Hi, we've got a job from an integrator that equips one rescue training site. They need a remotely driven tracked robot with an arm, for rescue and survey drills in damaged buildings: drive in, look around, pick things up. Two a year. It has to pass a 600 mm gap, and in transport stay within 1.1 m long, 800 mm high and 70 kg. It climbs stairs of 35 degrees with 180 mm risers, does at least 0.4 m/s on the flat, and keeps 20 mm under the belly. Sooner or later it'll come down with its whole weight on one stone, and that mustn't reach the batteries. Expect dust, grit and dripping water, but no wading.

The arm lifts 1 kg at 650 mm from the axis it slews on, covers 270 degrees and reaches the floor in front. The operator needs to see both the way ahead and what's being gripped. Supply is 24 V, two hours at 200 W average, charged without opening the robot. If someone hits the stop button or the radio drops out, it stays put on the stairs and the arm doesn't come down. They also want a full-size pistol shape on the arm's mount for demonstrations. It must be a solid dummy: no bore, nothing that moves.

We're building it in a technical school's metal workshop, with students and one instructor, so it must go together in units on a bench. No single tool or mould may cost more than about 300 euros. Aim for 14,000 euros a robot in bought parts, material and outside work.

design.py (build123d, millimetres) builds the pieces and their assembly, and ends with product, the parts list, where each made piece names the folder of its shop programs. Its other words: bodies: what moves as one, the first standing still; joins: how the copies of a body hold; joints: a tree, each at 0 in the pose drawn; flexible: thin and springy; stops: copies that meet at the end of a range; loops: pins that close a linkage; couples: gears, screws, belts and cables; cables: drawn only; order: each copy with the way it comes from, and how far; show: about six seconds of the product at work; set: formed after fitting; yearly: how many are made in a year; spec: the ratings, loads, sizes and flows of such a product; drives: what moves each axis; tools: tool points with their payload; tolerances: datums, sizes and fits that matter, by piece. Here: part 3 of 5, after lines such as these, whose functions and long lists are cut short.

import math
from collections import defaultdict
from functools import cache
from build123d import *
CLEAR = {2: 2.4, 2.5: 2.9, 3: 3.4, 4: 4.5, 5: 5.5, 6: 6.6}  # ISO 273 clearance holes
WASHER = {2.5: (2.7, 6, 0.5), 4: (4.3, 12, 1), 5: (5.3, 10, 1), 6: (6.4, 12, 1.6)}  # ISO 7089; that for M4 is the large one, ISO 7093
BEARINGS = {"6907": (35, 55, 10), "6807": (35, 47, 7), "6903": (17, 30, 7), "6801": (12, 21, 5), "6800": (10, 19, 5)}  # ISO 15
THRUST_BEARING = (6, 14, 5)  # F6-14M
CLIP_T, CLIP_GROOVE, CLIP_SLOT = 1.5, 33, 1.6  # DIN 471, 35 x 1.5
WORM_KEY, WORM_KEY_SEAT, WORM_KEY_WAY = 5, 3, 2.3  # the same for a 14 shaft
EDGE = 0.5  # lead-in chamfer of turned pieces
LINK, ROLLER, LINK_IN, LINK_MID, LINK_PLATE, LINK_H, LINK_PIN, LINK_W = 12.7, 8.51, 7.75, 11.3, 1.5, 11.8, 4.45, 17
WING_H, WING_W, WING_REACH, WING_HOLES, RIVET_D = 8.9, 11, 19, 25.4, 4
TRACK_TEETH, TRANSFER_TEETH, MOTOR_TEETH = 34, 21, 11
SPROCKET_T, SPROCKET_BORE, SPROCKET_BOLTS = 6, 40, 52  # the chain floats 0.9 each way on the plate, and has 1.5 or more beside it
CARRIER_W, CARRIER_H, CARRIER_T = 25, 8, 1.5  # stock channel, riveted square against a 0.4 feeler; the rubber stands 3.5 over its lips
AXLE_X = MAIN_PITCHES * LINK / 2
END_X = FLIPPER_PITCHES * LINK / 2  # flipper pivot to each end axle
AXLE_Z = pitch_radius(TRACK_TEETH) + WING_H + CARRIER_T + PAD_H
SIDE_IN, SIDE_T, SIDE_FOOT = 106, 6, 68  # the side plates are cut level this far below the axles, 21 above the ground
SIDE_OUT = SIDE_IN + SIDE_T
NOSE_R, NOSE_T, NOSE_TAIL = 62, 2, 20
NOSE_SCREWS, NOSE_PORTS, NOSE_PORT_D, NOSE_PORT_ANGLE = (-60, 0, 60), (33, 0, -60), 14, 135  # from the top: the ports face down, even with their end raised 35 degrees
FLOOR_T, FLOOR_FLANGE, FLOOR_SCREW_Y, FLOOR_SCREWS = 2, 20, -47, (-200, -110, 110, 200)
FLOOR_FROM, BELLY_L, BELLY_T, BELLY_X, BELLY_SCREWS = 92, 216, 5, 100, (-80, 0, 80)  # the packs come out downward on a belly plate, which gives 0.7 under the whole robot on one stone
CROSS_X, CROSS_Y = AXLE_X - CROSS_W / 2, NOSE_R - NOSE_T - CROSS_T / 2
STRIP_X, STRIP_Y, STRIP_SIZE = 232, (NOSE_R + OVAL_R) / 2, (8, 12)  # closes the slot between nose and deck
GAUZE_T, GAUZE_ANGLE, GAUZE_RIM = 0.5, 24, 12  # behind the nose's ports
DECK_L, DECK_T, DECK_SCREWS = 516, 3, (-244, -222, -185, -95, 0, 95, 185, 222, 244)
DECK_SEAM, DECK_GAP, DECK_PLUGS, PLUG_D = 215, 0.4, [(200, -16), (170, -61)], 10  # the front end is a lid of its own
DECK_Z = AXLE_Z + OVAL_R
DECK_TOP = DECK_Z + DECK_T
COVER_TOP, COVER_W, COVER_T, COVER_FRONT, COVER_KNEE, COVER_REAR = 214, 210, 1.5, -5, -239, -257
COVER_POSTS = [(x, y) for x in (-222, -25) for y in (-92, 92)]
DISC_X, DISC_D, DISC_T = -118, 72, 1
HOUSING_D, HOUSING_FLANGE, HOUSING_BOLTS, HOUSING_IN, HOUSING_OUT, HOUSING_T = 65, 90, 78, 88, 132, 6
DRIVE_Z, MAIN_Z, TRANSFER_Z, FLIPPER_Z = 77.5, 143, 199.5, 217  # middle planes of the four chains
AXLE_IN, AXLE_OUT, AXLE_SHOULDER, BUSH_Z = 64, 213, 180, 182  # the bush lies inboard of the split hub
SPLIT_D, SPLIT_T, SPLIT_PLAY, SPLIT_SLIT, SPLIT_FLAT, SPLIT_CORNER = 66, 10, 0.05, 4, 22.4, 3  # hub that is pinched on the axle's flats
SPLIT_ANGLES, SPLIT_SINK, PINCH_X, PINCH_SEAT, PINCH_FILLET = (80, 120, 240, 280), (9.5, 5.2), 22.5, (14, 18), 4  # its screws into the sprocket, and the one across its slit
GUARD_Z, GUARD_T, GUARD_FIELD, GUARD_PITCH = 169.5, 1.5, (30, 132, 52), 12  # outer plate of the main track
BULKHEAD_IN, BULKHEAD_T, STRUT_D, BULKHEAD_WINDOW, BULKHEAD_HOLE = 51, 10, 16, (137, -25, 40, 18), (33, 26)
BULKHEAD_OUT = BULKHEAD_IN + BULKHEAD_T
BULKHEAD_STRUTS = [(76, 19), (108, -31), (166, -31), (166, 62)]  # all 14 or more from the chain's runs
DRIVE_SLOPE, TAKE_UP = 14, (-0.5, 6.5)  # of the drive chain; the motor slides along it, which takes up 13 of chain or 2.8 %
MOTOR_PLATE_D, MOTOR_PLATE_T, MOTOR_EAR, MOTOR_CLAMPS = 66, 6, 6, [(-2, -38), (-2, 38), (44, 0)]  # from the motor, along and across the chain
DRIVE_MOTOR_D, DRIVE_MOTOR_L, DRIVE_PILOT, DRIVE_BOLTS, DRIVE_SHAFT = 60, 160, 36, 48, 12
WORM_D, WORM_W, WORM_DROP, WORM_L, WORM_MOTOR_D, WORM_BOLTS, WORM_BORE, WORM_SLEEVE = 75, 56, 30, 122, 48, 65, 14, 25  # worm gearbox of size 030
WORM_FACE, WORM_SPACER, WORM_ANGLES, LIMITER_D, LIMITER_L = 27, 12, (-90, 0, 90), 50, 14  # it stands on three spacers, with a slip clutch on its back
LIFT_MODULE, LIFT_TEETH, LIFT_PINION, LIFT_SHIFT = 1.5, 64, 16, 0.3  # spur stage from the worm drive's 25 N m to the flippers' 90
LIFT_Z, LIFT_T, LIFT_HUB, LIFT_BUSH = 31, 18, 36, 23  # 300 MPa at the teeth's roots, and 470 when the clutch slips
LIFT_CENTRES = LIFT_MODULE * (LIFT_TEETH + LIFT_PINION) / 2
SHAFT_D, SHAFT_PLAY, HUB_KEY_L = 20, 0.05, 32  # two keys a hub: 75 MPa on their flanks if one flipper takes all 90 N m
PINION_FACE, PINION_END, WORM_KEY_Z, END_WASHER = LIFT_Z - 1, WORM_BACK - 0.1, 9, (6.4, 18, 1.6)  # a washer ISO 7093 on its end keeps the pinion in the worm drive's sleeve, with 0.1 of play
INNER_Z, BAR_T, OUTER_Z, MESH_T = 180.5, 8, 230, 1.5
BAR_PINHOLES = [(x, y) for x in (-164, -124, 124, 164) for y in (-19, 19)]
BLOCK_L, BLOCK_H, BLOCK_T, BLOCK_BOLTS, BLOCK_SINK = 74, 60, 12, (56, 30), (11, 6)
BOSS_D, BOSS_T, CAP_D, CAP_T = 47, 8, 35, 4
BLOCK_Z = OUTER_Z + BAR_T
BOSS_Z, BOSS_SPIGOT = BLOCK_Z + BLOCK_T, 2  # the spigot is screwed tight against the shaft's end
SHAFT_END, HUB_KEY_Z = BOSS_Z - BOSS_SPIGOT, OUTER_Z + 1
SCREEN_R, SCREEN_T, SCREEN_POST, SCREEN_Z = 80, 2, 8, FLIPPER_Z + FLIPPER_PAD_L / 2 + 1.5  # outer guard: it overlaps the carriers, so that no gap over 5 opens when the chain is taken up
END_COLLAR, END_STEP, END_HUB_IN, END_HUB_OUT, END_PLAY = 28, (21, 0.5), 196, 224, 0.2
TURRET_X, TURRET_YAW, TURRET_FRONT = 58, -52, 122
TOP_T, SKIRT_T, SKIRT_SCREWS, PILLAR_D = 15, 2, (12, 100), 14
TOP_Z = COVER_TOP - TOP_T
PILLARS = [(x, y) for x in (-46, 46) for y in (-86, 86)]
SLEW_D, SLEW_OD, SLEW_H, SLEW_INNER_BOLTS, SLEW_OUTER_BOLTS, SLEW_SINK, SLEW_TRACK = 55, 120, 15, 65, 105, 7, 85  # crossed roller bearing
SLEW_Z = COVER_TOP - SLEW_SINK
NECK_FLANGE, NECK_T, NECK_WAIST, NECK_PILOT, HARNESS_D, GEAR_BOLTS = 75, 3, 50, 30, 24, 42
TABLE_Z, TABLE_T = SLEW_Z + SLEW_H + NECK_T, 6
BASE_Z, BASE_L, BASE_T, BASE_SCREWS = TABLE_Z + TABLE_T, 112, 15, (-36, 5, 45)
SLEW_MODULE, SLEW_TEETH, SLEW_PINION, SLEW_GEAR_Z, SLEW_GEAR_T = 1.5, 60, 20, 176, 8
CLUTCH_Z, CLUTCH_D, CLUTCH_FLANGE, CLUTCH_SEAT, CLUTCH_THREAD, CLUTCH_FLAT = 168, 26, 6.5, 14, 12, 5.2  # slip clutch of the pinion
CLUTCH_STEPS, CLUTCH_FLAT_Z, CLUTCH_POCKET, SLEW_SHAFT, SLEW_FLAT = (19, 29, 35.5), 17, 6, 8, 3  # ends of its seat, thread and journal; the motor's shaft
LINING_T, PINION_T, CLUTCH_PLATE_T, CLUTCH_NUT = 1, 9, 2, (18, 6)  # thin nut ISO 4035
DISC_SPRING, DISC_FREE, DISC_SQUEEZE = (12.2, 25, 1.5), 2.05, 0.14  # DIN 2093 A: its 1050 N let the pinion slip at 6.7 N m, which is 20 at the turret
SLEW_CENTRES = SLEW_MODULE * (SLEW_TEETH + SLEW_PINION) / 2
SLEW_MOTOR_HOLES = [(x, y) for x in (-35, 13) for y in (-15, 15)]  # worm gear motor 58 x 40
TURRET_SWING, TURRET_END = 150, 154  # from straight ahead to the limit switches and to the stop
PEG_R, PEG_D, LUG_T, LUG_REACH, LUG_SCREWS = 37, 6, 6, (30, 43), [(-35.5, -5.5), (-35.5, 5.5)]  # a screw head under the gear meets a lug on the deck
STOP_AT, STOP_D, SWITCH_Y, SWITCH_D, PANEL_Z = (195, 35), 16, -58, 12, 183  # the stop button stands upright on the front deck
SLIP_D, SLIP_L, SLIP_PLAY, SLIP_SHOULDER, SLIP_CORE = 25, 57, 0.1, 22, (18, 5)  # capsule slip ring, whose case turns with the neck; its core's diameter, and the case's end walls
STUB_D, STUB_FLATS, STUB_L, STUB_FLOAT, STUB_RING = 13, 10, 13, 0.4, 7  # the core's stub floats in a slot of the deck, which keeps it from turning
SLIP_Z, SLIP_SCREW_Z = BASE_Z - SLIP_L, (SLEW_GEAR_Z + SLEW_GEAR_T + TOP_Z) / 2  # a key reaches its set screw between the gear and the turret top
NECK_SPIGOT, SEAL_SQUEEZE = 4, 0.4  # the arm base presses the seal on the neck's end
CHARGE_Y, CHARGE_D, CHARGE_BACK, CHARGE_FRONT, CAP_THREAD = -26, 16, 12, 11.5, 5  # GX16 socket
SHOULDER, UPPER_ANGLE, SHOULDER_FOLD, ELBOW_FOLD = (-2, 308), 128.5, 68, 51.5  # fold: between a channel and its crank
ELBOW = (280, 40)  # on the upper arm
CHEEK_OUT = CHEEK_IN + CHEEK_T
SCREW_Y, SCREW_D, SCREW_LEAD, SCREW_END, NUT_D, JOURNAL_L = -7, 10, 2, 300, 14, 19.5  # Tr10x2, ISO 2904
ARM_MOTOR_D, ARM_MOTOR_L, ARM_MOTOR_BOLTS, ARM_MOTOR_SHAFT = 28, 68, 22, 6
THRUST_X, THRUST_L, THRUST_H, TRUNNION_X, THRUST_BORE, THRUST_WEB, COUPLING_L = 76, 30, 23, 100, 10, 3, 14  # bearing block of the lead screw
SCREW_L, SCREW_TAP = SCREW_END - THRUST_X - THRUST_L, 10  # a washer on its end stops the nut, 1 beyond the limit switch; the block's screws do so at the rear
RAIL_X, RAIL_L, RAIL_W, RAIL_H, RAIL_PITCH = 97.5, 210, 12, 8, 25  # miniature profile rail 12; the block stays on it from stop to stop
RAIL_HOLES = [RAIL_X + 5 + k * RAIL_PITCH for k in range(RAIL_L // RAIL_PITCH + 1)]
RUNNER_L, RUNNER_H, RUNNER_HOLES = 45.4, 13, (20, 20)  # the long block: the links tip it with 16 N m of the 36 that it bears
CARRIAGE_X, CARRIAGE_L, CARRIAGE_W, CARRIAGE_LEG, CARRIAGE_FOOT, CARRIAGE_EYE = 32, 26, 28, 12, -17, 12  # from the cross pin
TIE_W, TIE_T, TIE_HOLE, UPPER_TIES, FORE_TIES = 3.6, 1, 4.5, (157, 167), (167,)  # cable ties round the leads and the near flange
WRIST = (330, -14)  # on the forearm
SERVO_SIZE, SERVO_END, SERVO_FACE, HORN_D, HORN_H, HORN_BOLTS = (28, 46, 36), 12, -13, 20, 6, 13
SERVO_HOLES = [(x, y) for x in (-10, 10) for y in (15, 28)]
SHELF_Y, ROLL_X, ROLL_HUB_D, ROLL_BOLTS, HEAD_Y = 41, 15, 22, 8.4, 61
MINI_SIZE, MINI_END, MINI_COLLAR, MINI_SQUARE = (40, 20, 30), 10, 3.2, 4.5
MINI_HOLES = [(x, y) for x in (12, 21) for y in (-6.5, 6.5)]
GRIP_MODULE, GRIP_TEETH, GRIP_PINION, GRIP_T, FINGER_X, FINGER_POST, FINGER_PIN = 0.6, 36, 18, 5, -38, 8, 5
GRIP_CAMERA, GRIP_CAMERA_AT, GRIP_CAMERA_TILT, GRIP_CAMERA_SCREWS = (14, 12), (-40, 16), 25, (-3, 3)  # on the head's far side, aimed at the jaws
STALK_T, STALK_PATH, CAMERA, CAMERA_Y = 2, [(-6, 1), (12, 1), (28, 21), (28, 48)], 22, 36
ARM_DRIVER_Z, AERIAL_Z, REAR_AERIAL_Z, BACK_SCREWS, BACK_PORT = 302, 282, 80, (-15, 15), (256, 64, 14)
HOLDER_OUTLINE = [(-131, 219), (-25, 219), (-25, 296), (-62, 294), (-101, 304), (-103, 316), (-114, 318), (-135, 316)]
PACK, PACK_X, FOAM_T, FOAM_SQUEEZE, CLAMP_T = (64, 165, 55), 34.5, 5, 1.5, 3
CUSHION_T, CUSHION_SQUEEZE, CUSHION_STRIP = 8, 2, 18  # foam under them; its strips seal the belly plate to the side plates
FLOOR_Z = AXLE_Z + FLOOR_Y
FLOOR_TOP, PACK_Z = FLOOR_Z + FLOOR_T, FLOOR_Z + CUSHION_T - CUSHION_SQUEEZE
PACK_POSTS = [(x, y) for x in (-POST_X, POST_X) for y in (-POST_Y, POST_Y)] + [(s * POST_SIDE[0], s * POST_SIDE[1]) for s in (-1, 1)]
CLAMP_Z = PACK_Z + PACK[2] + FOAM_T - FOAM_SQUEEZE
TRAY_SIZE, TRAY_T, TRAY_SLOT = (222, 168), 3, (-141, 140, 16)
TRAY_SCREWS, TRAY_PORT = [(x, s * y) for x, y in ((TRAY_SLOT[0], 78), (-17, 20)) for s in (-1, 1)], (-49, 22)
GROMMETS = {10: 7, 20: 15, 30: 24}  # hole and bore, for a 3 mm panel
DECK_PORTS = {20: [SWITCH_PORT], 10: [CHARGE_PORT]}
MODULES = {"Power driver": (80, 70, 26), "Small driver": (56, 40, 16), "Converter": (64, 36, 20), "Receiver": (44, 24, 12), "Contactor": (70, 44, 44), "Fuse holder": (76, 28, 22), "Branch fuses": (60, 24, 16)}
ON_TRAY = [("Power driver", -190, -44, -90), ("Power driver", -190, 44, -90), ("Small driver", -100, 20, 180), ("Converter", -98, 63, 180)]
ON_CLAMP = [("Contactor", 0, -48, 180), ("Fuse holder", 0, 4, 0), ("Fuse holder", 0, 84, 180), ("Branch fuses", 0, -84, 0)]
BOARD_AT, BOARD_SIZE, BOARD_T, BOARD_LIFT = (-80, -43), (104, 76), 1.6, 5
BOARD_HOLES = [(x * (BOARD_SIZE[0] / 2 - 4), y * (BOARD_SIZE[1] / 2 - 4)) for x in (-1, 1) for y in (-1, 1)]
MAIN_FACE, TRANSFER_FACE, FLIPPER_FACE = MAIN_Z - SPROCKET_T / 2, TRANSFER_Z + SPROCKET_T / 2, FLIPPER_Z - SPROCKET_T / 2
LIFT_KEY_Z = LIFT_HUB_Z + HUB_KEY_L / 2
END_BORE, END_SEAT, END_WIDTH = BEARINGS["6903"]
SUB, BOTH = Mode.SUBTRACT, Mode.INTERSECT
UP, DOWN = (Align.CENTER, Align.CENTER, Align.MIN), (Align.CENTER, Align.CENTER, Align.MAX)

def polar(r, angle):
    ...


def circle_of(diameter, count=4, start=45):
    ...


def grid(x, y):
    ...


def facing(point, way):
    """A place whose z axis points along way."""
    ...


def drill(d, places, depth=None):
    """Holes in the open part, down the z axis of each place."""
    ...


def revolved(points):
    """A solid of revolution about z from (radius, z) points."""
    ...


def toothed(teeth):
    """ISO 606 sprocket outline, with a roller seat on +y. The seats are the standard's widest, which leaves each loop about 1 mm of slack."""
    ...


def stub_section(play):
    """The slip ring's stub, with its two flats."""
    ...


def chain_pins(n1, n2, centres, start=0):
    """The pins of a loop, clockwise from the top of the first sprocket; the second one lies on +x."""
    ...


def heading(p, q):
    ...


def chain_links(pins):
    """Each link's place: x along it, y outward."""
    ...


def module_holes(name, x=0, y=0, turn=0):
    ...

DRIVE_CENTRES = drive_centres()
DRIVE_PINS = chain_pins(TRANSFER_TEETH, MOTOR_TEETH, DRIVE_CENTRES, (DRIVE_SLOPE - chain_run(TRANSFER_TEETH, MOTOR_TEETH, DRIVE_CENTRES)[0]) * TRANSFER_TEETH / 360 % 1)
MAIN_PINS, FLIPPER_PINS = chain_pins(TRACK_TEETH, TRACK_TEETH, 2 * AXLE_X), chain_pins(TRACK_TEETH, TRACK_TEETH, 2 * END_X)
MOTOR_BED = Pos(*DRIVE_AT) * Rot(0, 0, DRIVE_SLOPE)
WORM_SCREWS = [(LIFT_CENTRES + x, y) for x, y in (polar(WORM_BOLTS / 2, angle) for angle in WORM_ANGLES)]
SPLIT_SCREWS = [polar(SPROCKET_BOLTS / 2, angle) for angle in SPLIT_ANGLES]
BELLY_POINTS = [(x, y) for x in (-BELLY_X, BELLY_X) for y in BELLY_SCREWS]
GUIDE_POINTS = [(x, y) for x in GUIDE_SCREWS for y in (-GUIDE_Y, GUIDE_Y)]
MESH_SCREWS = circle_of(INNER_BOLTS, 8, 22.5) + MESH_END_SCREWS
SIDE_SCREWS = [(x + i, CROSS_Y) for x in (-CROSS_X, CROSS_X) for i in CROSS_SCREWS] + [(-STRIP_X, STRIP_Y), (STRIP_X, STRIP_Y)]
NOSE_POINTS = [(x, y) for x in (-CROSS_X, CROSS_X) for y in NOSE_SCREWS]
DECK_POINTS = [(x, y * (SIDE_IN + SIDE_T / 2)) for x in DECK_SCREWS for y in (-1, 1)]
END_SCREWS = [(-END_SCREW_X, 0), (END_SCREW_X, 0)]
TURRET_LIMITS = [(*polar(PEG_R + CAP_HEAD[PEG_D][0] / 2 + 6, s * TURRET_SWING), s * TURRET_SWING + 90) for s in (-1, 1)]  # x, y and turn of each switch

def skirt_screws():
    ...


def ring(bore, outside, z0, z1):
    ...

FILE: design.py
def chain(pins, wings=False):
    with BuildPart() as inner:
        with BuildSketch():
            SlotCenterToCenter(LINK, LINK_H)
        extrude(amount=LINK_MID / 2, both=True)
        Box(3 * LINK, LINK_H, LINK_IN, mode=SUB)
        with Locations((-LINK / 2, 0), (LINK / 2, 0)):
            Cylinder(ROLLER / 2, LINK_IN)
    with BuildPart() as cheek:
        with BuildSketch(Plane.XY.offset(LINK_MID / 2)):
            SlotCenterToCenter(LINK, LINK_H - 1)
            if wings:
                Rectangle(WING_W, WING_H, align=(Align.CENTER, Align.MIN))
        extrude(amount=LINK_PLATE)
        with Locations((-LINK / 2, 0, LINK_MID / 2), (LINK / 2, 0, LINK_MID / 2)):
            Cylinder(LINK_PIN / 2, (LINK_W - LINK_MID) / 2, align=UP)
        if wings:
            with Locations((0, WING_H - LINK_PLATE / 2, LINK_MID / 2)):
                Box(WING_W, LINK_PLATE, WING_REACH - LINK_MID / 2, align=UP)
            drill(RIVET_D + 0.1, [facing((0, 0, WING_HOLES / 2), (0, 1, 0))])
    links = chain_links(pins)
    cheeks = [place * turn * cheek.part for place in links[::2] for turn in (Rot(0, 0, 0), Rot(0, 180, 0))]
    return Part() + [place * inner.part for place in links[1::2]] + cheeks


def make_main_chain():
    return chain(MAIN_PINS, True)


def make_flipper_chain():
    return chain(FLIPPER_PINS, True)


def make_transfer_chain():
    return chain(chain_pins(TRANSFER_TEETH, TRANSFER_TEETH, END_X))


def make_drive_chain():
    return chain(DRIVE_PINS)


def make_motor_sprocket():
    with BuildPart() as sprocket:
        extrude(toothed(MOTOR_TEETH), amount=3.5, both=True)
        Cylinder(14.5, 18, align=UP)
        drill(DRIVE_SHAFT, [(0, 0)])
        with Locations((0, 3.9)):
            Box(4, 7.8, 50, mode=SUB)
        drill(5, [facing((0, 15, 13), (0, 1, 0))], 15)
    return sprocket.part


def make_drive_motor():
    r = DRIVE_MOTOR_D / 2
    with BuildPart() as motor:
        add(revolved([(0, -DRIVE_MOTOR_L), (20, -DRIVE_MOTOR_L), (20, 12 - DRIVE_MOTOR_L), (r - 1, 12 - DRIVE_MOTOR_L), (r - 1, -55), (r, -55), (r, 0), (DRIVE_PILOT / 2, 0), (DRIVE_PILOT / 2, 3), (0, 3)]))
        drill(DRIVE_SHAFT + 0.06, [(0, 0, 3)], 23)
        drill(5, [(x, y, 0) for x, y in circle_of(DRIVE_BOLTS)], 10)
    return motor.part


def make_drive_motor_shaft():
    with BuildPart() as shaft:
        add(revolved([(0, -20), (DRIVE_SHAFT / 2, -20), (DRIVE_SHAFT / 2, 33), (0, 33)]))
        with Locations((0, 5.5, 22)):
            Box(4, 4, 20)
    return shaft.part


def make_worm_drive():
    """Mounting face at z = 0; the motor and its spur stage point along +x."""
    with BuildPart() as case:
        Cylinder(WORM_D / 2, WORM_W, align=DOWN)
        Cylinder(LIMITER_D / 2, WORM_W + LIMITER_L, align=DOWN)
        r = WORM_MOTOR_D / 2
        with Locations(facing((0, -WORM_DROP, -WORM_W / 2), (1, 0, 0))):
            add(revolved([(0, -30), (16, -30), (16, 30), (r, 30), (r, 50), (r - 1, 50), (r - 1, WORM_L), (0, WORM_L)]))
        drill(WORM_SLEEVE + 0.06, [(0, 0)])
        drill(WORM_SLEEVE + 10.2, [(0, 0, 10 - WORM_W / 2)], 20)
        drill(6, [(x, y, 0) for x, y in circle_of(WORM_BOLTS, 4, 0)], 12)
    return case.part


def make_worm_drive_output():
    with BuildPart() as sleeve:
        with BuildSketch(Plane.XY.offset(-WORM_W)):
            Circle(WORM_SLEEVE / 2)
            Circle(WORM_BORE / 2, mode=SUB)
            Rectangle(WORM_KEY, WORM_BORE / 2 + WORM_KEY_WAY, align=(Align.CENTER, Align.MIN), mode=SUB)
        extrude(amount=WORM_W + PINION_FACE - WORM_FACE)
        add(ring(WORM_SLEEVE - 1, WORM_SLEEVE + 10, -WORM_W / 2 - 9.95, 9.95 - WORM_W / 2))
    return sleeve.part


def make_slew_ring(outer):
    p, c = SLEW_TRACK / 2, SLEW_H / 2
    with BuildPart() as race:
        if outer:
            add(revolved([(p + 0.25, 0), (SLEW_OD / 2, 0), (SLEW_OD / 2, SLEW_H), (p + 0.25, SLEW_H), (p + 0.25, c + 4), (p + 4.05, c), (p + 0.25, c - 4)]))
            drill(CLEAR[5], circle_of(SLEW_OUTER_BOLTS, 8, 22.5))
            drill(9.5, [(x, y, SLEW_H) for x, y in circle_of(SLEW_OUTER_BOLTS, 8, 22.5)], 5.4)
        else:
            add(revolved([(SLEW_D / 2, 0), (p - 0.25, 0), (p - 0.25, c - 4), (p + 0.2, c - 4), (p + 4, c), (p + 0.2, c + 4), (p - 0.25, c + 4), (p - 0.25, SLEW_H), (SLEW_D / 2, SLEW_H)]))
            drill(5, circle_of(SLEW_INNER_BOLTS, 8))
    return race.part


def make_slip_ring_case():
    core, wall = SLIP_CORE
    with BuildPart() as case:
        Cylinder((SLIP_D - SLIP_PLAY) / 2, SLIP_L, align=UP)
        chamfer(case.edges().filter_by(GeomType.CIRCLE), EDGE)
        drill(STUB_D + 0.04, [(0, 0, wall)], wall)
        drill(core + 0.04, [(0, 0, SLIP_L - wall)], SLIP_L - 2 * wall)
    return case.part


def make_slip_ring_core():
    d, wall = SLIP_CORE
    with BuildPart() as core:
        extrude(stub_section(0), amount=-STUB_L)
        chamfer(core.edges().group_by(Axis.Z)[0], EDGE)
        Cylinder(STUB_D / 2, SLIP_L / 2, align=UP)
        with Locations((0, 0, SLIP_L / 2)):
            Cylinder(d / 2, SLIP_L - 2 * wall - 0.1)
    return core.part


def make_turret_motor():
    with BuildPart() as motor:
        with Locations((-11, 0)):
            Box(58, 40, 33, align=DOWN)
        with Locations(facing((-40, 0, -17), (-1, 0, 0))):
            Cylinder(15.75, 60, align=UP)
        Cylinder(6.5, 1, align=UP)
        drill(SLEW_SHAFT + 0.04, [(0, 0, 1)], 21)
        drill(4, [(x, y, 0) for x, y in SLEW_MOTOR_HOLES], 6)
    return motor.part


def flatted_shaft(d, flat, z0, z1, length):
    with BuildPart() as shaft:
        add(revolved([(0, z0), (d / 2, z0), (d / 2, z1), (0, z1)]))
        with Locations((flat - d / 2 + 2, 0, z1)):
            Box(4, d, length, align=DOWN, mode=SUB)
    return shaft.part


def make_turret_motor_shaft():
    return flatted_shaft(SLEW_SHAFT - 0.02, SLEW_SHAFT / 2 + SLEW_FLAT - 0.02, -20, 15, 12)


def make_arm_motor():
    r = ARM_MOTOR_D / 2
    with BuildPart() as motor:
        add(revolved([(0, -ARM_MOTOR_L), (r - 3, -ARM_MOTOR_L), (r - 3, 6 - ARM_MOTOR_L), (r - 0.5, 6 - ARM_MOTOR_L), (r - 0.5, -24), (r, -24), (r, 0), (7.98, 0), (7.98, 2), (0, 2)]))
        drill(ARM_MOTOR_SHAFT + 0.04, [(0, 0, 2)], 14)
        drill(3, [(x, y, 0) for x, y in circle_of(ARM_MOTOR_BOLTS)], 6)
    return motor.part


def make_arm_motor_shaft():
    return flatted_shaft(ARM_MOTOR_SHAFT, 5.5, -12, 9.5, 7)


def make_coupling():
    """Its tapped half is also the nut that sets the thrust bearings' play."""
    return ring(ARM_MOTOR_SHAFT, 14, 0, COUPLING_L)


def make_lead_screw():
    """Its shoulder at z = 0."""
    end, r, journal = SCREW_L, SCREW_D / 2, THRUST_BEARING[0] / 2
    return revolved([(0, -JOURNAL_L), (journal, -JOURNAL_L), (journal, 0), (r, 0), (r, end - 1), (r - 1, end), (2, end), (2, end - SCREW_TAP), (0, end - SCREW_TAP)])


def make_lead_nut():
    r, half = SCREW_D / 2 + 0.05, CARRIAGE_L / 2
    return revolved([(r, -half), (NUT_D / 2, -half), (NUT_D / 2, half), (9, half), (9, half + 3), (r, half + 3)])


def make_rail():
    """It lies on z = 0, along x."""
    with BuildPart() as rail:
        with Locations((RAIL_X + RAIL_L / 2, 0)):
            Box(RAIL_L, RAIL_W, RAIL_H, align=UP)
        with Locations(*[(RAIL_X + RAIL_L / 2, s * RAIL_W / 2, 5.5) for s in (-1, 1)]):
            Box(RAIL_L, 2, 2, mode=SUB)
        drill(3.5, [(x, 0) for x in RAIL_HOLES])
        drill(6, [(x, 0, RAIL_H) for x in RAIL_HOLES], 4.5)
    return rail.part


def make_runner():
    with BuildPart() as runner:
        with Locations((0, 0, 3)):
            Box(RUNNER_L, 27, RUNNER_H - 3, align=UP)
        Box(RUNNER_L, RAIL_W + 0.06, RAIL_H + 0.03, align=UP, mode=SUB)
        with Locations(*[(0, s * (RAIL_W / 2 + 0.03), 5.5) for s in (-1, 1)]):
            Box(RUNNER_L, 1.9, 1.94)
        drill(3, [(x, y, RUNNER_H) for x, y in grid(*RUNNER_HOLES)], 3.5)
    return runner.part


def make_limit_switch():
    with BuildPart() as switch:
        Box(16, 9, 5, align=UP)
        drill(CLEAR[3], [(0, 0)])
    return switch.part


def make_pitch_servo():
    """Its face at z = 0 and its output toward -z."""
    width, length, height = SERVO_SIZE
    with BuildPart() as case:
        with BuildSketch():
            with Locations((0, length / 2 - SERVO_END)):
                RectangleRounded(width, length, 3)
        extrude(amount=height)
        drill(10.04, [facing((0, 0, 0), (0, 0, -1))], 12)
        drill(3, [facing((x, y, 0), (0, 0, -1)) for x, y in SERVO_HOLES], 6)
    return case.part


def make_pitch_servo_output():
    with BuildPart() as horn:
        add(revolved([(0, -HORN_H), (HORN_D / 2, -HORN_H), (HORN_D / 2, -0.1), (5, -0.1), (5, 12), (0, 12)]))
        drill(3, [facing((x, y, -HORN_H), (0, 0, -1)) for x, y in circle_of(HORN_BOLTS)], 5.6)
    return horn.part


def make_mini_servo():
    """Its face at z = 0 and its output toward -z."""
    length, width, height = MINI_SIZE
    with BuildPart() as case:
        with BuildSketch():
            with Locations((length / 2 - MINI_END, 0)):
                RectangleRounded(length, width, 2)
        extrude(amount=height)
        drill(8.04, [facing((0, 0, 0), (0, 0, -1))], 12)
        drill(2.5, [facing((x, y, z), (0, 0, z - 1)) for x, y in MINI_HOLES for z in (0, height)], 6)
    return case.part

def make_mini_servo_output():
    with BuildPart() as output:
        add(revolved([(0, -MINI_COLLAR), (4, -MINI_COLLAR), (4, 12), (0, 12)]))
        with Locations((0, 0, -MINI_COLLAR)):
            Box(MINI_SQUARE - 0.12, MINI_SQUARE - 0.12, GRIP_T - 0.2, align=DOWN)
        drill(2.5, [facing((0, 0, 0.2 - MINI_COLLAR - GRIP_T), (0, 0, -1))], 7)
    return output.part


def make_camera():
    with BuildPart() as camera:
        Box(CAMERA, CAMERA, 11, align=UP)
        add(revolved([(0, 11), (7, 11), (7, 19), (5, 19), (4, 18), (0, 18.6)]))
        drill(2, [facing((0, y, 0), (0, 0, -1)) for y in (-6, 6)], 5)
    return camera.part


def make_grip_camera():
    """It looks along z, and is screwed on by its side."""
    width, depth = GRIP_CAMERA
    with BuildPart() as camera:
        Box(width, width, depth)
        add(revolved([(0, depth / 2), (5, depth / 2), (5, depth), (4, depth), (3.5, depth - 0.8), (0, depth - 0.3)]))
        drill(2, [facing((0, -width / 2, z), (0, -1, 0)) for z in GRIP_CAMERA_SCREWS], 4)
    return camera.part


def make_lamp():
    with BuildPart() as lamp:
        Box(20, 12, 5, align=UP)
        with Locations((-5, 0), (5, 0)):
            add(revolved([(0, 5), (3.5, 5), (3.5, 9), (2, 11), (0, 11.5)]))
    return lamp.part


def make_transmitter():
    with BuildPart() as case:
        Box(44, 28, 9, align=UP)
        fillet(case.edges().filter_by(Axis.Z), 2)
        with Locations((0, 0, 9)):
            Box(30, 18, 1, mode=SUB)
    return case.part


def make_aerial():
    with BuildPart() as aerial:
        Box(40, 20, 3, align=UP)
    return aerial.part


def make_gauze():
    with BuildPart() as gauze:
        with BuildSketch(Plane.XZ.offset(GAUZE_RIM - min(NOSE_PORTS))):
            Circle(NOSE_R - NOSE_T)
            Circle(NOSE_R - NOSE_T - GAUZE_T, mode=SUB)
            Polygon((0, 0), *(polar(2 * NOSE_R, 90 + NOSE_PORT_ANGLE + s * GAUZE_ANGLE / 2) for s in (-1, 1)), align=None, mode=BOTH)
        extrude(amount=min(NOSE_PORTS) - max(NOSE_PORTS) - 2 * GAUZE_RIM)
    return gauze.part


def make_module(name):
    """A cased unit on a flange, with its terminals along +y."""
    length, width, height = MODULES[name]
    with BuildPart() as module:
        Box(length, width, 3, align=UP)
        with Locations((0, -4, 0)):
            Box(length - 16, width - 8, height, align=UP)
        with Locations((0, width / 2 - 4, 0)):
            Box(length - 24, 8, min(height, 14), align=UP)
        drill(CLEAR[3], module_holes(name))
    return module.part


def make_pack():
    with BuildPart() as pack:
        Box(*PACK, align=UP)
        fillet(pack.edges().filter_by(Axis.Y), 4)
    return pack.part


def make_stop_button():
    return revolved([(0, -28), (7.9, -28), (7.9, -7), (STOP_D / 2, -7), (STOP_D / 2, 0), (10, 0), (10, 5), (7, 5), (7, 13), (15, 13), (15, 23), (10, 27), (0, 27)])


def make_main_switch():
    with BuildPart() as switch:
        with Locations((0, 0, -SKIRT_T)):
            Box(17, 30, 20, align=DOWN)
        add(revolved([(0, -SKIRT_T), (SWITCH_D / 2, -SKIRT_T), (SWITCH_D / 2, 9), (2, 9), (3, 24), (0, 25)]))
    return switch.part


def make_charge_socket():
    """Its flange lies behind the panel; its two contacts are sunk in the insulator."""
    r = CHARGE_D / 2
    with BuildPart() as socket:
        add(revolved([(0, -CHARGE_BACK), (4.3, -CHARGE_BACK), (4.3, -7.5), (r, -7.5), (r, -2.5), (9.5, -2.5), (9.5, 0), (r, 0), (r, CHARGE_FRONT), (0, CHARGE_FRONT)]))
        drill(2.5, [(x, 0, CHARGE_FRONT) for x in (-3, 3)], 9)
    return socket.part


def make_socket_cap():
    r = CHARGE_D / 2
    return revolved([(r, -CAP_THREAD), (r + 1.5, -CAP_THREAD), (r + 1.5, 2), (0, 2), (0, 0), (r, 0)])


def make_hole_plug():
    r = PLUG_D / 2
    return revolved([(0, -1.5), (r, -1.5), (r + 1, 0), (r, 0), (r, DECK_T), (r + 2, DECK_T), (r + 1, DECK_T + 1.2), (0, DECK_T + 1.2)])


def make_cable_tie(path):
    """Closed round a channel's flange, with its head on the web."""
    with BuildPart() as tie:
        with BuildSketch(Plane.ZY, mode=Mode.PRIVATE) as loop:
            Polygon(*path, align=None)
        outside, inside = (offset(loop.sketch, amount=s * TIE_T / 2, kind=Kind.INTERSECTION, mode=Mode.PRIVATE) for s in (1, -1))
        extrude(outside, amount=TIE_W / 2, both=True)
        extrude(inside, amount=TIE_W, both=True, mode=SUB)
        with Locations((0, path[0][1] + 2, (path[0][0] + path[1][0]) / 2)):
            Box(TIE_W + 2, 4, 6)
    return tie.part


def make_grommet(d):
    r, bore = d / 2, GROMMETS[d] / 2
    return revolved([(bore, -1.5), (r, -1.5), (r + 1, 0), (r, 0), (r, 3), (r + 2, 3), (r + 2, 4.5), (bore, 4.5)])


def make_cable_clip():
    with BuildPart() as clip:
        Box(8, 17, 8.4, align=UP)
        with Locations((0, 0, 4.2)):
            Box(8, 14.4, 6.4, mode=SUB)
    return clip.part


def make_panel_nut(d):
    return ring(d, d + 4, 0, 4)


# ======== Where every copy stands, on which body, and in which order it goes in
# Every screw that has no lock nut is set with medium thread locker, except in plastics.
AT, BODIES, JOINS, JOINTS, STOPS, COUPLES, LOOPS, DRIVES, SCREWS = defaultdict(list), defaultdict(list, hull=[]), [], [], [], [], [], [], {}
STEPS = [[]]  # the order, and above it each group that is being built aside
X, Y, Z = Vector(1, 0, 0), Vector(0, 1, 0), Vector(0, 0, 1)
FLIP, HALF_TURN = Rot(180, 0, 0), Rot(0, 0, 180)


def point(frame, *p):
    return [round(v, 4) for v in (frame * Pos(*p)).position]


def way(frame, v):
    return [round(c, 6) for c in (frame * Pos(v)).position - frame.position]


def place(piece, body, *places):
    names = [f"{piece}-{len(AT[piece]) + k + 1}" for k in range(len(places))]
    AT[piece] += places
    BODIES[body] += names
    return names


def step(names, direction=None, travel=0):
    STEPS[-1].append({"put": list(names), **({"from": direction, "travel": travel} if direction else {})})


def put(piece, body, frame, side=None, travel=30, at=((0, 0),)):
    """Copies at points of a frame, brought in from that side of it. Returns the first one's name."""
    names = place(piece, body, *[frame * Pos(*p) for p in at])
    step(names, side and way(frame, side), travel)
    return names[0]


def come_by(*moves):
    """The last step's way in, as straight moves from its place outward."""
    STEPS[-1][-1]["path"] = list(moves)


def screw(name, body, frame, at=((0, 0),)):
    """Screws whose heads bear on the frame's xy plane."""
    piece = SCREWS.setdefault(name, {"ISO4762": "Cap screw", "ISO7380": "Button screw", "ISO10642": "Countersunk screw", "ISO4026": "Set screw"}[name.split()[0]] + name[name.index(" "):])
    return put(piece, body, frame, Z, float(name.split("x")[1]) + 1, at)


def unit(parts, frame, side=None, travel=30):
    """The parts of a bought unit: (piece, body) or (piece, body, its own turn or shift)."""
    names = [place(piece, body, frame * (own[0] if own else Pos()))[0] for piece, body, *own in parts]
    step(names, side and way(frame, side), travel)
    return names


def join(kind, *pair):
    JOINS.append([*pair, kind])


def bearing(size, frame, side, outer_body, inner_body, seat, shaft=None):
    # A shaft is k5 where it turns and j6 where it stands; both are drawn at the nominal size and called pressed
    outer, inner = unit([(f"Bearing {size} outer ring", outer_body), (f"Bearing {size} inner ring", inner_body)], frame, side, BEARINGS[size][2] + 25)
    join("press", outer, seat)
    if shaft:
        join("press", inner, shaft)
    return inner


def clinch(body, sheet, frame, at):
    for name in (names := place("Clinch nut", body, *[frame * Pos(*p) for p in at])):
        join("press", name, sheet)
    step(names, way(frame, Z), 5)


def begin():
    STEPS.append([])


def end(name, direction=None, travel=0):
    """Closes the group that was built aside, and brings it in."""
    steps = STEPS.pop()
    STEPS[0].append({"group": name, "steps": steps})
    step(["@" + name], direction, travel)


def hinge(name, on, frame, span=None, moves=None):
    JOINTS.append({"name": name, "type": "hinge", "on": on, "moves": moves or name, "at": point(frame, 0, 0, 0), "axis": way(frame, Z), **({"range": span} if span else {})})


def drive(joint, by, rated, peak, speed, **more):
    DRIVES.append({"joint": joint, "by": by, "rated": rated, "peak": peak, "speed": speed, **more})


def side_frame(side):
    return Pos(0, 0, AXLE_Z) * Rot(0, 0, 0 if side == "right" else 180) * Rot(90, 0, 0)


def ends_of(side):
    """A side's driven end and its other end, with their x."""
    return list(zip(("rear", "front") if side == "right" else ("front", "rear"), (-AXLE_X, AXLE_X)))


SIDES, MAIN_SPROCKET, TRACKS = ("right", "left"), {}, []


def fit_axle(side, which, frame):
    body = f"{side} {which} axle"
    hinge(body, "hull", frame * Pos(0, 0, (HOUSING_IN + HOUSING_OUT) / 2))
    begin()
    housing = put("Housing", "hull", frame)
    seats = [bearing("6907", frame * Pos(0, 0, HOUSING_IN), -Z, "hull", body, housing)]
    put("Axle spacer", body, frame, Z, 40)
    seats.append(bearing("6907", frame * Pos(0, 0, HOUSING_OUT - 10), Z, "hull", body, housing))
    end(body + " housing", way(frame, Z), 40)
    screw("ISO4762 M5x12", "hull", frame * Pos(0, 0, SIDE_OUT + HOUSING_T), circle_of(HOUSING_BOLTS))
    begin()
    axle = put("Hollow axle", body, frame)
    join("press", put("Axle bush", body, frame * Pos(0, 0, BUSH_Z), Z, 35), axle)
    MAIN_SPROCKET[body] = put("Track sprocket", body, frame * Pos(0, 0, MAIN_FACE), Z, 75)
    screw("ISO4762 M5x12", body, frame * Pos(0, 0, MAIN_FACE + SPROCKET_T), circle_of(SPROCKET_BOLTS))
    end(body + " set", way(frame, Z), 75)
    for inner in seats:
        join("press", inner, axle)
    join("snap", put("Circlip", body, frame * Pos(0, 0, HOUSING_IN - CLIP_T), -Z, 28), axle)
    return axle


def fit_axle_sprocket(body, axle, frame, side):
    """A sprocket about the frame's xy plane, and on that side of it its hub, which is pinched first and then screwed to it."""
    sprocket = put("Axle sprocket", body, frame * Pos(0, 0, -SPROCKET_T / 2), side, 60)
    face = frame * (Pos() if side == Z else FLIP) * Pos(0, 0, SPROCKET_T / 2)
    join("clamp", put("Sprocket hub", body, face, Z, 60), axle)
    screw("ISO4762 M5x30", body, face * facing((PINCH_X, PINCH_SEAT[1], SPLIT_T / 2), Y))
    screw("ISO4762 M5x12", body, face * Pos(0, 0, SPLIT_T - SPLIT_SINK[1]), SPLIT_SCREWS)
    return sprocket


def key_pair(body, frame):
    for turn in (Pos(), HALF_TURN):
        put("Hub key", body, frame * turn, Y, 10)


def fit_flipper_drive(which, axis, bulkhead):
    """The flipper shaft, its spur stage and the worm drive, on their bulkhead."""
    flippers, body = which + " flippers", which + " pinion"
    centre, clock = axis * Pos(LIFT_CENTRES, 0), Rot(0, 0, 180 / LIFT_PINION)
    join("press", put("Gear bush", "hull", axis * Pos(0, 0, BULKHEAD_IN), -Z, 15), bulkhead)
    join("press", put("Pinion bush", "hull", centre * Pos(0, 0, BULKHEAD_IN), -Z, 15), bulkhead)
    pinion = put("Flipper pinion", body, centre * clock, -Z, 15)
    put("Worm key", body, centre * clock * Pos(0, 0, WORM_KEY_Z), Y, 10)
    begin()
    put("Flipper shaft", flippers, axis)
    key_pair(flippers, axis * Pos(0, 0, LIFT_KEY_Z))
    gear = put("Flipper gear", flippers, axis, Z, SHAFT_END)
    screw("ISO4026 M5x6", flippers, axis * facing(((SHAFT_D - SHAFT_PLAY) / 2 + 6, 0, LIFT_KEY_Z), X))
    end(which + " shaft", way(axis, -Z), SHAFT_END)
    put("Worm spacer", "hull", axis, -Z, 10, WORM_SCREWS)
    worm = unit([("Worm drive", "hull"), ("Worm drive output", body, clock)], centre * Pos(0, 0, WORM_FACE), -Z, 65)
    screw("ISO4762 M6x45", "hull", axis * Pos(0, 0, BULKHEAD_OUT), WORM_SCREWS)
    back = centre * Pos(0, 0, PINION_END) * FLIP
    put("End washer", body, back, Z, 20)
    screw("ISO4762 M6x16", body, back * Pos(0, 0, END_WASHER[2]))
    hinge(flippers, "hull", facing(point(axis, 0, 0, 0), -Y), [-180, 180])
    hinge(body, "hull", facing(point(centre, 0, 0, LIFT_Z), -Y))
    COUPLES.append({"follows": body, "drive": flippers, "ratio": -LIFT_TEETH / LIFT_PINION, "between": [pinion, gear]})
    drive(flippers, worm, 90, 135, 22, brake=True)


def fit_side(side):
    """A side plate with its axles, its motors and one flipper shaft."""
    frame, ((driven, x), _) = side_frame(side), ends_of(side)
    axis, body, rotor = frame * Pos(x, 0), f"{side} {driven} axle", side + " motor"
    put("Side plate", "hull", frame * Pos(0, 0, SIDE_IN))
    put("Guide spacer", "hull", frame, Z, 10, GUIDE_POINTS)
    screw("ISO10642 M6x16", "hull", frame * Pos(0, 0, SIDE_IN) * FLIP, GUIDE_POINTS)
    axle, _ = [fit_axle(side, which, frame * Pos(at, 0)) for which, at in ends_of(side)]
    wheel = fit_axle_sprocket(body, axle, axis * Pos(0, 0, DRIVE_Z), -Z)
    begin()
    face, bed = axis * Pos(0, 0, BULKHEAD_IN), axis * Pos(0, 0, BULKHEAD_OUT) * MOTOR_BED
    bulkhead = put("Bulkhead", "hull", face)
    put("Bulkhead strut", "hull", face * Pos(0, 0, BULKHEAD_T), Z, 10, BULKHEAD_STRUTS)
    screw("ISO10642 M6x20", "hull", face * FLIP, [(x, -y) for x, y in BULKHEAD_STRUTS])
    fit_flipper_drive(driven, axis, bulkhead)
    put("Motor plate", "hull", bed, Z, 10)
    put("Washer M5", "hull", bed * Pos(0, 0, MOTOR_PLATE_T), Z, 5, MOTOR_CLAMPS)
    screw("ISO4762 M5x16", "hull", bed * Pos(0, 0, MOTOR_PLATE_T + WASHER[5][2]), MOTOR_CLAMPS)
    seated = min(DRIVE_PINS, key=lambda p: -p.X) - Vector(DRIVE_CENTRES, 0)
    clock = Rot(0, 0, heading((0, 0), tuple(seated)) - 90)
    motor = unit([("Drive motor", "hull"), ("Drive motor shaft", rotor, clock)], bed, -Z, 50)
    screw("ISO10642 M5x14", "hull", bed * Pos(0, 0, MOTOR_PLATE_T), circle_of(DRIVE_BOLTS))
    hub = bed * Pos(0, 0, DRIVE_Z - BULKHEAD_OUT) * clock
    pinion = put("Motor sprocket", rotor, hub, Z)
    screw("ISO4026 M5x6", rotor, hub * facing((0, 13.5, 13), Y))
    end(side + " drives", way(frame, -Z), SHAFT_END)
    # The flipper shaft centres the bulkhead: the struts float 0.3 on their screws, which are slackened and tightened once more when the shaft lies in both axles
    screw("ISO4762 M6x16", "hull", axis * Pos(0, 0, SIDE_OUT), BULKHEAD_STRUTS)
    loop = wind("Drive chain", "hull", axis * Pos(0, 0, DRIVE_Z) * Rot(0, 0, DRIVE_SLOPE))
    hinge(rotor, "hull", bed)
    COUPLES.append({"follows": rotor, "drive": body, "between": [pinion, wheel], "belt": loop})
    drive(body, motor, 25, 55, 400, brake=True)


def wind(piece, body, frame):
    # A chain is laid round its sprockets and closed with a connecting link, which is drawn like the others
    names = place(piece, body, frame)
    STEPS[-1].append({"put": names, "in_place": "wound"})
    return names[0]


def fit_main_track(side):
    frame, ((driven, _), (idle, _)) = side_frame(side), ends_of(side)
    for turn in (Pos(), HALF_TURN):
        put("Chain guide", "hull", frame * turn * Pos(0, 0, MAIN_FACE), Z, 15)
    put("Guard spacer", "hull", frame, Z, 10, GUIDE_POINTS)
    put("Track guard", "hull", frame * Pos(0, 0, GUARD_Z), Z, 100)
    screw("ISO7380 M6x30", "hull", frame * Pos(0, 0, GUARD_Z + GUARD_T), GUIDE_POINTS)
    start = frame * Pos(-AXLE_X, 0, MAIN_Z)
    loop = wind("Main chain", "hull", start)
    TRACKS.append(("Main", "hull", loop, [start * link for link in chain_links(MAIN_PINS)[::2]]))
    follower, driver = f"{side} {idle} axle", f"{side} {driven} axle"
    COUPLES.append({"follows": follower, "drive": driver, "between": [MAIN_SPROCKET[follower], MAIN_SPROCKET[driver]], "belt": loop})


def fit_end_wheel(wheel, body, centre, driven):
    """A hub with its axle and sprockets, pressed together on the bench. Returns the sprockets."""
    hinge(wheel, body, centre * Pos(0, 0, FLIPPER_FACE))
    begin()
    hub = put("End hub", wheel, centre)
    rings = [bearing("6903", centre * Pos(0, 0, END_HUB_IN), -Z, wheel, body, hub)]
    put("End spacer", body, centre, Z, 25)
    rings.append(bearing("6903", centre * Pos(0, 0, END_HUB_OUT - END_WIDTH), Z, wheel, body, hub))
    sprockets = [put("Track sprocket", wheel, centre * Pos(0, 0, FLIPPER_FACE), Z, 20)]
    screw("ISO4762 M5x12", wheel, centre * Pos(0, 0, FLIPPER_FACE + SPROCKET_T), circle_of(SPROCKET_BOLTS))
    if driven:
        sprockets.append(put("Transfer sprocket", wheel, centre * Pos(0, 0, TRANSFER_FACE - SPROCKET_T) * HALF_TURN, -Z, 10))
        screw("ISO4762 M5x12", wheel, centre * Pos(0, 0, TRANSFER_FACE - SPROCKET_T) * FLIP, circle_of(SPROCKET_BOLTS, 4, 0))
    post = put("End axle", body, centre if driven else centre * HALF_TURN, Z, 45)
    for inner in rings:
        join("press", inner, post)
    put("End sleeve", body, centre, -Z, 10)
    end(wheel + " set", way(centre, Z), 15)
    return sprockets


def fit_flipper(side, which, frame):
    body, axle_body, idler, wheel = which + " flippers", f"{side} {which} axle", f"{side} {which} idler", f"{side} {which} wheel"
    axle = next(name for name in BODIES[axle_body] if name.startswith("Hollow"))
    begin()
    bar = put("Inner bar", body, frame * Pos(0, 0, INNER_Z))
    join("press", bearing("6807", frame * Pos(0, 0, AXLE_SHOULDER), -Z, body, axle_body, bar), axle)
    idle, = fit_end_wheel(idler, body, frame * Pos(-END_X, 0), False)
    driving, driven = fit_end_wheel(wheel, body, frame * Pos(END_X, 0), True)
    screw("ISO10642 M6x20", body, frame * Pos(0, 0, INNER_Z) * FLIP, END_SCREWS)
    put("Perforated plate", body, frame * Pos(0, 0, INNER_Z - MESH_T), -Z, 10)
    screw("ISO7380 M4x8", body, frame * Pos(0, 0, INNER_Z - MESH_T) * FLIP, MESH_SCREWS)
    end(f"{side} {which} inner bar", way(frame, Z), 90)
    pinion = fit_axle_sprocket(axle_body, axle, frame * Pos(0, 0, TRANSFER_Z), Z)
    loop = wind("Transfer chain", body, frame * Pos(0, 0, TRANSFER_Z))
    COUPLES.append({"follows": wheel, "drive": axle_body, "between": [driven, pinion], "belt": loop})
    key_pair(body, frame * Pos(0, 0, HUB_KEY_Z))
    put("Flipper guide", body, frame * Pos(0, 0, FLIPPER_FACE), Z, 40)
    put("Hub flange", body, frame * Pos(0, 0, FLIPPER_FACE + SPROCKET_T), Z, 35)
    put("Outer bar", body, frame * Pos(0, 0, OUTER_Z), Z, 35)
    screw("ISO10642 M6x20", body, frame * Pos(0, 0, BLOCK_Z), END_SCREWS)
    put("Hub block", body, frame * Pos(0, 0, BLOCK_Z), Z, 25)
    screw("ISO4762 M6x30", body, frame * Pos(0, 0, BOSS_Z - BLOCK_SINK[1]), grid(*BLOCK_BOLTS))
    put("Hub boss", body, frame * Pos(0, 0, BOSS_Z), Z, 12)
    put("Hub cap", body, frame * Pos(0, 0, BOSS_Z + BOSS_T), Z, 10)
    screw("ISO10642 M6x25", body, frame * Pos(0, 0, BOSS_Z + BOSS_T + CAP_T))
    start = frame * Pos(-END_X, 0, FLIPPER_Z)
    loop = wind("Flipper chain", body, start)
    TRACKS.append(("Flipper", body, loop, [start * link for link in chain_links(FLIPPER_PINS)[::2]]))
    COUPLES.append({"follows": idler, "drive": wheel, "between": [idle, driving], "belt": loop})
    put("Guard post", body, frame * Pos(0, 0, BLOCK_Z), Z, 20, BAR_PINHOLES)
    put("Flipper guard", body, frame * Pos(0, 0, SCREEN_Z), Z, 15)
    screw("ISO4762 M3x25", body, frame * Pos(0, 0, SCREEN_Z + SCREEN_T), BAR_PINHOLES)


def fit_treads():
    """Carriers, rivets and pads: those that face the same way go on in one step."""
    facing_one_way = defaultdict(lambda: ([], [], []))
    for kind, body, loop, links in TRACKS:
        for link in links:
            carriers, rivets, pads = facing_one_way[tuple(round(v, 3) + 0 for v in way(link, Y))]
            bed = link * Pos(0, WING_H + CARRIER_T)
            carriers += place(kind + " carrier", body, link * Pos(0, WING_H))
            rivets += place("Rivet", body, *[bed * facing((0, 0, s * WING_HOLES / 2), Y) for s in (-1, 1)])
            pads += place(kind + " pad", body, bed)
            join("glue", pads[-1], carriers[-1])
            for rivet in rivets[-2:]:
                join("stake", rivet, loop)
    for k in range(3):
        for direction, names in facing_one_way.items():
            step(names[k], list(direction), 12)


def fit_hull():
    level = Pos()
    for side in SIDES:
        begin()
        fit_side(side)
        end(side + " side", [0, 1, 0] if side == "left" else None, 2 * SHAFT_END + 30)
    for which, turn in (("front", level), ("rear", HALF_TURN)):
        begin()
        floor = put("Floor", "hull", turn * Pos(0, 0, FLOOR_Z))
        clinch("hull", floor, turn * Pos(0, 0, FLOOR_TOP), [p for p in NOSE_POINTS + BELLY_POINTS if p[0] > 0])
        for s in (-1, 1):
            clinch("hull", floor, turn * Pos(0, s * (SIDE_IN - FLOOR_T), AXLE_Z + FLOOR_SCREW_Y) * Rot(90 * s, 0, 0), [(x, 0) for x in FLOOR_SCREWS if x > 0])
        end(which + " floor", [0, 0, -1], 80)
    put("Cross bar", "hull", Pos(0, 0, AXLE_Z + CROSS_Y), Z, 30, [(-CROSS_X, 0), (CROSS_X, 0)])
    put("End strip", "hull", Pos(0, 0, AXLE_Z + STRIP_Y), Z, 20, [(-STRIP_X, 0), (STRIP_X, 0)])
    for side in SIDES:
        outside = side_frame(side) * Pos(0, 0, SIDE_OUT)
        screw("ISO4762 M4x12", "hull", outside, [(x, FLOOR_SCREW_Y) for x in FLOOR_SCREWS])
        screw("ISO4762 M4x16", "hull", outside, SIDE_SCREWS)
    for which, turn in (("rear", level), ("front", HALF_TURN)):
        begin()
        axis = turn * Pos(-AXLE_X, 0, AXLE_Z)
        nose = put("Nose", "hull", axis)
        join("glue", put("Gauze", "hull", axis, X + Z, 10), nose)
        end(which + " nose", way(axis, -X), 100)
    screw("ISO7380 M4x8", "hull", Pos(0, 0, AXLE_Z + NOSE_R), NOSE_POINTS)
    screw("ISO7380 M4x8", "hull", Pos(0, 0, AXLE_Z - NOSE_R) * FLIP, NOSE_POINTS)
    fit_packs()


def fit_packs():
    """The packs are charged in place. For service they come down on the belly plate with fuses and contactor, while the robot stands on blocks."""
    begin()
    underside = Pos(0, 0, FLOOR_Z - BELLY_T)
    plate = put("Belly plate", "hull", underside)
    join("glue", cushion := put("Pack cushion", "hull", Pos(0, 0, FLOOR_Z), Z, 10), plate)
    join("glue", put("Pack cradle", "hull", Pos(0, 0, FLOOR_Z + CUSHION_T), Z, 10), cushion)
    put("Pack post", "hull", Pos(0, 0, FLOOR_Z), Z, 25, PACK_POSTS)
    screw("ISO10642 M4x12", "hull", underside * FLIP, [(x, -y) for x, y in PACK_POSTS])
    put("Battery pack", "hull", Pos(0, 0, PACK_Z), Z, 70, [(-PACK_X, 0), (PACK_X, 0)])
    begin()
    clamp = put("Pack clamp", "hull", Pos(0, 0, CLAMP_Z))
    join("glue", put("Pack foam", "hull", Pos(0, 0, CLAMP_Z - FOAM_T), -Z, 10), clamp)
    fit_modules(ON_CLAMP, "hull", Pos(0, 0, CLAMP_Z + CLAMP_T))
    end("pack clamp", [0, 0, 1], 20)
    screw("ISO4762 M4x10", "hull", Pos(0, 0, CLAMP_Z + CLAMP_T), PACK_POSTS)
    end("packs", [0, 0, -1], 130)
    screw("ISO10642 M4x10", "hull", underside * FLIP, BELLY_POINTS)


def fit_modules(modules, body, frame):
    for name, x, y, turn in modules:
        put(name, body, frame * Pos(x, y) * Rot(0, 0, turn), Z, 10)
        screw("ISO4762 M3x6", body, frame * Pos(0, 0, 3), module_holes(name, x, y, turn))


AXIS = Pos(TURRET_X, 0)
TURRET = AXIS * Rot(0, 0, TURRET_YAW)
ARM = TURRET * Rot(90, 0, 0)
UPPER = ARM * Pos(*SHOULDER) * Rot(0, 0, UPPER_ANGLE) * FLIP
FORE = ARM * Pos(*SHOULDER) * Rot(0, 0, UPPER_ANGLE) * Pos(ELBOW[0], -ELBOW[1]) * Rot(0, 0, ELBOW_FOLD - 180)
PITCH_AXIS = FORE * Pos(*WRIST)
HEAD = PITCH_AXIS * Pos(ROLL_X, HEAD_Y) * Rot(-90, 0, 0)
BACK = TURRET * Plane.YZ.offset(BASE_L / 2).location
HOLDER_BACK = Vector(HOLDER_OUTLINE[0]) - Vector(HOLDER_OUTLINE[-1])
REAR_AERIAL = ARM * Plane(Vector(*HOLDER_OUTLINE[-1], REAR_AERIAL_Z) + HOLDER_BACK / 2, x_dir=HOLDER_BACK, z_dir=HOLDER_BACK.cross(Z)).location


def faces(frame, z):
    """The frames of two faces at +z and -z, looking outward, each with a function that gives its points."""
    return [(frame * Pos(0, 0, z), lambda points: points), (frame * Pos(0, 0, -z) * FLIP, lambda points: [(x, -y) for x, y in points])]


def cheeks(piece, body, frame, inner, t, travel=10):
    """A plate on each side of a frame."""
    return [put(piece, body, frame * Pos(0, 0, z), s * Z, travel) for z, s in ((inner, 1), (-inner - t, -1))]


def pin_ends(body, frame):
    for face, _ in faces(frame, CHEEK_OUT):
        put("Washer M6", body, face, Z, 5)
        screw("ISO7380 M6x12", body, face * Pos(0, 0, WASHER[6][2]))


def pivot_pin(body, frame):
    put("Pivot pin", body, frame, Z, 2 * CHEEK_OUT + 5)
    pin_ends(body, frame)


def fit_clutch(body, frame):
    """The turret's pinion in its slip clutch, whose nut is set on the bench. Returns the pinion."""
    begin()
    put("Clutch hub", body, frame)
    stack = (("Clutch lining", LINING_T), ("Turret pinion", PINION_T), ("Clutch lining", LINING_T), ("Clutch plate", CLUTCH_PLATE_T),
             ("Disc spring", DISC_FREE - DISC_SQUEEZE), ("Clutch nut", CLUTCH_NUT[1]))
    z, names = CLUTCH_FLANGE, {}
    for piece, height in stack:
        names[piece] = put(piece, body, frame * Pos(0, 0, z), Z, 35)
        z += height
    end("clutch", way(frame, Z), 20)
    screw("ISO4026 M4x8", body, frame * facing((SLEW_FLAT + 8, 0, CLUTCH_FLANGE / 2), X))
    return names["Turret pinion"]

def fit_deck():
    begin()
    top = Pos(0, 0, DECK_TOP)
    put("Deck", "hull", Pos(0, 0, DECK_Z))
    for d, at in DECK_PORTS.items():
        put(f"Grommet {d}", "hull", Pos(0, 0, DECK_Z), Z, 8, at)
    put("Hole plug", "hull", Pos(0, 0, DECK_Z), Z, 8, DECK_PLUGS)
    put("Stop button", "hull", top * Pos(*STOP_AT), Z, 35)
    put("Panel nut M16", "hull", Pos(*STOP_AT, DECK_Z) * FLIP, Z, 30)
    lug = put("Turret stop", "hull", AXIS * top, Z, 10)
    screw("ISO10642 M4x8", "hull", AXIS * Pos(0, 0, DECK_Z) * FLIP, LUG_SCREWS)
    for x, y, turn in TURRET_LIMITS:
        put("Limit switch", "hull", AXIS * top * Pos(x, y) * Rot(0, 0, turn), Z, 10)
    screw("ISO4762 M3x8", "hull", AXIS * top * Pos(0, 0, 5), [(x, y) for x, y, _ in TURRET_LIMITS])
    shaft, clock = AXIS * Pos(0, SLEW_CENTRES, DECK_Z), Rot(0, 0, 180 / SLEW_PINION)
    motor = unit([("Turret motor", "hull"), ("Turret motor shaft", "turret pinion", clock)], shaft, -Z, 20)
    screw("ISO10642 M4x8", "hull", shaft * Pos(0, 0, DECK_T), SLEW_MOTOR_HOLES)
    pinion = fit_clutch("turret pinion", shaft * Pos(0, 0, CLUTCH_Z - DECK_Z) * clock)
    put("Turret pillar", "hull", AXIS * top, Z, 10, PILLARS)
    screw("ISO7380 M5x12", "hull", AXIS * Pos(0, 0, DECK_Z) * FLIP, PILLARS)
    begin()
    roof = put("Turret top", "hull", AXIS)
    join("press", put("Pivot bush", "hull", AXIS * Pos(0, SLEW_CENTRES, TOP_Z) * FLIP, Z, 8), roof)
    unit([("Slewing ring outer", "hull"), ("Slewing ring inner", "turret", Rot(0, 0, TURRET_YAW))], AXIS * Pos(0, 0, SLEW_Z), Z, 20)
    screw("ISO4762 M5x16", "hull", AXIS * Pos(0, 0, SLEW_Z + SLEW_H - 5.4), circle_of(SLEW_OUTER_BOLTS, 8, 22.5))
    begin()
    turret_neck = put("Turret neck", "turret", TURRET)
    unit([("Slip ring case", "turret"), ("Slip ring core", "hull")], AXIS * Pos(0, 0, SLIP_Z), -Z, 60)
    screw("ISO4026 M4x12", "turret", TURRET * facing(((SLIP_D - SLIP_PLAY) / 2 + 12, 0, SLIP_SCREW_Z), X))  # 0.2 N m, with thread locker
    end("neck", [0, 0, 1], 70)
    gear = put("Turret gear", "turret", AXIS * Pos(0, 0, SLEW_GEAR_Z), -Z, 15)
    screw("ISO4762 M4x16", "turret", AXIS * Pos(0, 0, SLEW_GEAR_Z) * FLIP, circle_of(GEAR_BOLTS, 4, 0))
    under_gear = TURRET * Pos(PEG_R, 0, SLEW_GEAR_Z) * FLIP
    put("Washer M6", "turret", under_gear, Z, 5)
    peg = screw("ISO4762 M6x10", "turret", under_gear * Pos(0, 0, WASHER[PEG_D][2]))
    put("Turntable", "turret", TURRET * Pos(0, 0, TABLE_Z), Z, 15)
    join("glue", put("Neck seal", "turret", AXIS * Pos(0, 0, BASE_Z + NECK_SPIGOT), Z, 10), turret_neck)
    put("Arm base", "turret", TURRET * Pos(0, 0, BASE_Z), Z, 15)
    screw("ISO4762 M5x35", "turret", TURRET * Pos(0, 0, BASE_Z + BASE_T), circle_of(SLEW_INNER_BOLTS))
    end("slewing unit", [0, 0, 1], 40)
    # The clutch's journal centres the turret top: the pillars float 0.25 on their lower screws, which are tightened last
    screw("ISO10642 M5x25", "hull", AXIS * Pos(0, 0, COVER_TOP), PILLARS)
    begin()
    put("Turret skirt", "hull", AXIS)
    panel = Plane.YZ.offset(TURRET_FRONT).location
    put("Main switch", "hull", panel * Pos(SWITCH_Y, PANEL_Z) * Rot(0, 0, 90), -Z, 35)
    put("Panel nut M12", "hull", panel * Pos(SWITCH_Y, PANEL_Z), Z, 30)
    put("Charge socket", "hull", panel * Pos(CHARGE_Y, PANEL_Z, -SKIRT_T), -Z, 20)
    put("Panel nut M16", "hull", panel * Pos(CHARGE_Y, PANEL_Z), Z, 15)
    put("Socket cap", "hull", panel * Pos(CHARGE_Y, PANEL_Z, CHARGE_FRONT - SKIRT_T), Z, 10)
    end("skirt")
    come_by([40, 0, 0], [0, 0, 70])
    for seat in skirt_screws():
        screw("ISO7380 M4x8", "hull", AXIS * seat * Pos(0, 0, SKIRT_T))
    put("Cover post", "hull", top, Z, 10, COVER_POSTS)
    screw("ISO7380 M4x10", "hull", Pos(0, 0, DECK_Z) * FLIP, COVER_POSTS)
    end("deck", [0, 0, 1], 60)
    put("Deck lid", "hull", Pos(0, 0, DECK_Z), Z, 10)
    screw("ISO4762 M3x10", "hull", top, DECK_POINTS)
    span = [s * TURRET_END - TURRET_YAW for s in (-1, 1)]
    hinge("turret", "hull", AXIS * Pos(0, 0, SLEW_Z + SLEW_H / 2), span)
    STOPS.extend({"joint": "turret", "at": angle, "between": [peg, lug]} for angle in span)
    hinge("turret pinion", "hull", shaft)
    COUPLES.append({"follows": "turret pinion", "drive": "turret", "ratio": -SLEW_TEETH / SLEW_PINION, "between": [pinion, gear]})
    drive("turret", motor, 10, 20, 18, brake=True)  # the peak is where the clutch slips; after a slip the turret is homed on a limit switch
    begin()
    put("Tray", "hull", top)
    put("Grommet 30", "hull", top * Pos(*TRAY_PORT), Z, 8)
    tray = top * Pos(0, 0, TRAY_T)
    fit_modules(ON_TRAY, "hull", tray)
    put("Board spacer", "hull", tray * Pos(*BOARD_AT), Z, 10, BOARD_HOLES)
    put("Controller", "hull", tray * Pos(*BOARD_AT, BOARD_LIFT), Z, 10)
    screw("ISO4762 M3x10", "hull", tray * Pos(*BOARD_AT, BOARD_LIFT + BOARD_T), BOARD_HOLES)
    end("tray", [0, 0, 1], 60)
    screw("ISO4762 M3x6", "hull", tray, TRAY_SCREWS)
    cover = put("Deck cover", "hull", Pos())
    come_by([0, 0, 12], [-14, 0, 0], [0, 0, 60])
    screw("ISO7380 M4x8", "hull", Pos(0, 0, COVER_TOP), COVER_POSTS)
    join("glue", put("Deck disc", "hull", Pos(DISC_X, 0, COVER_TOP), Z, 5), cover)
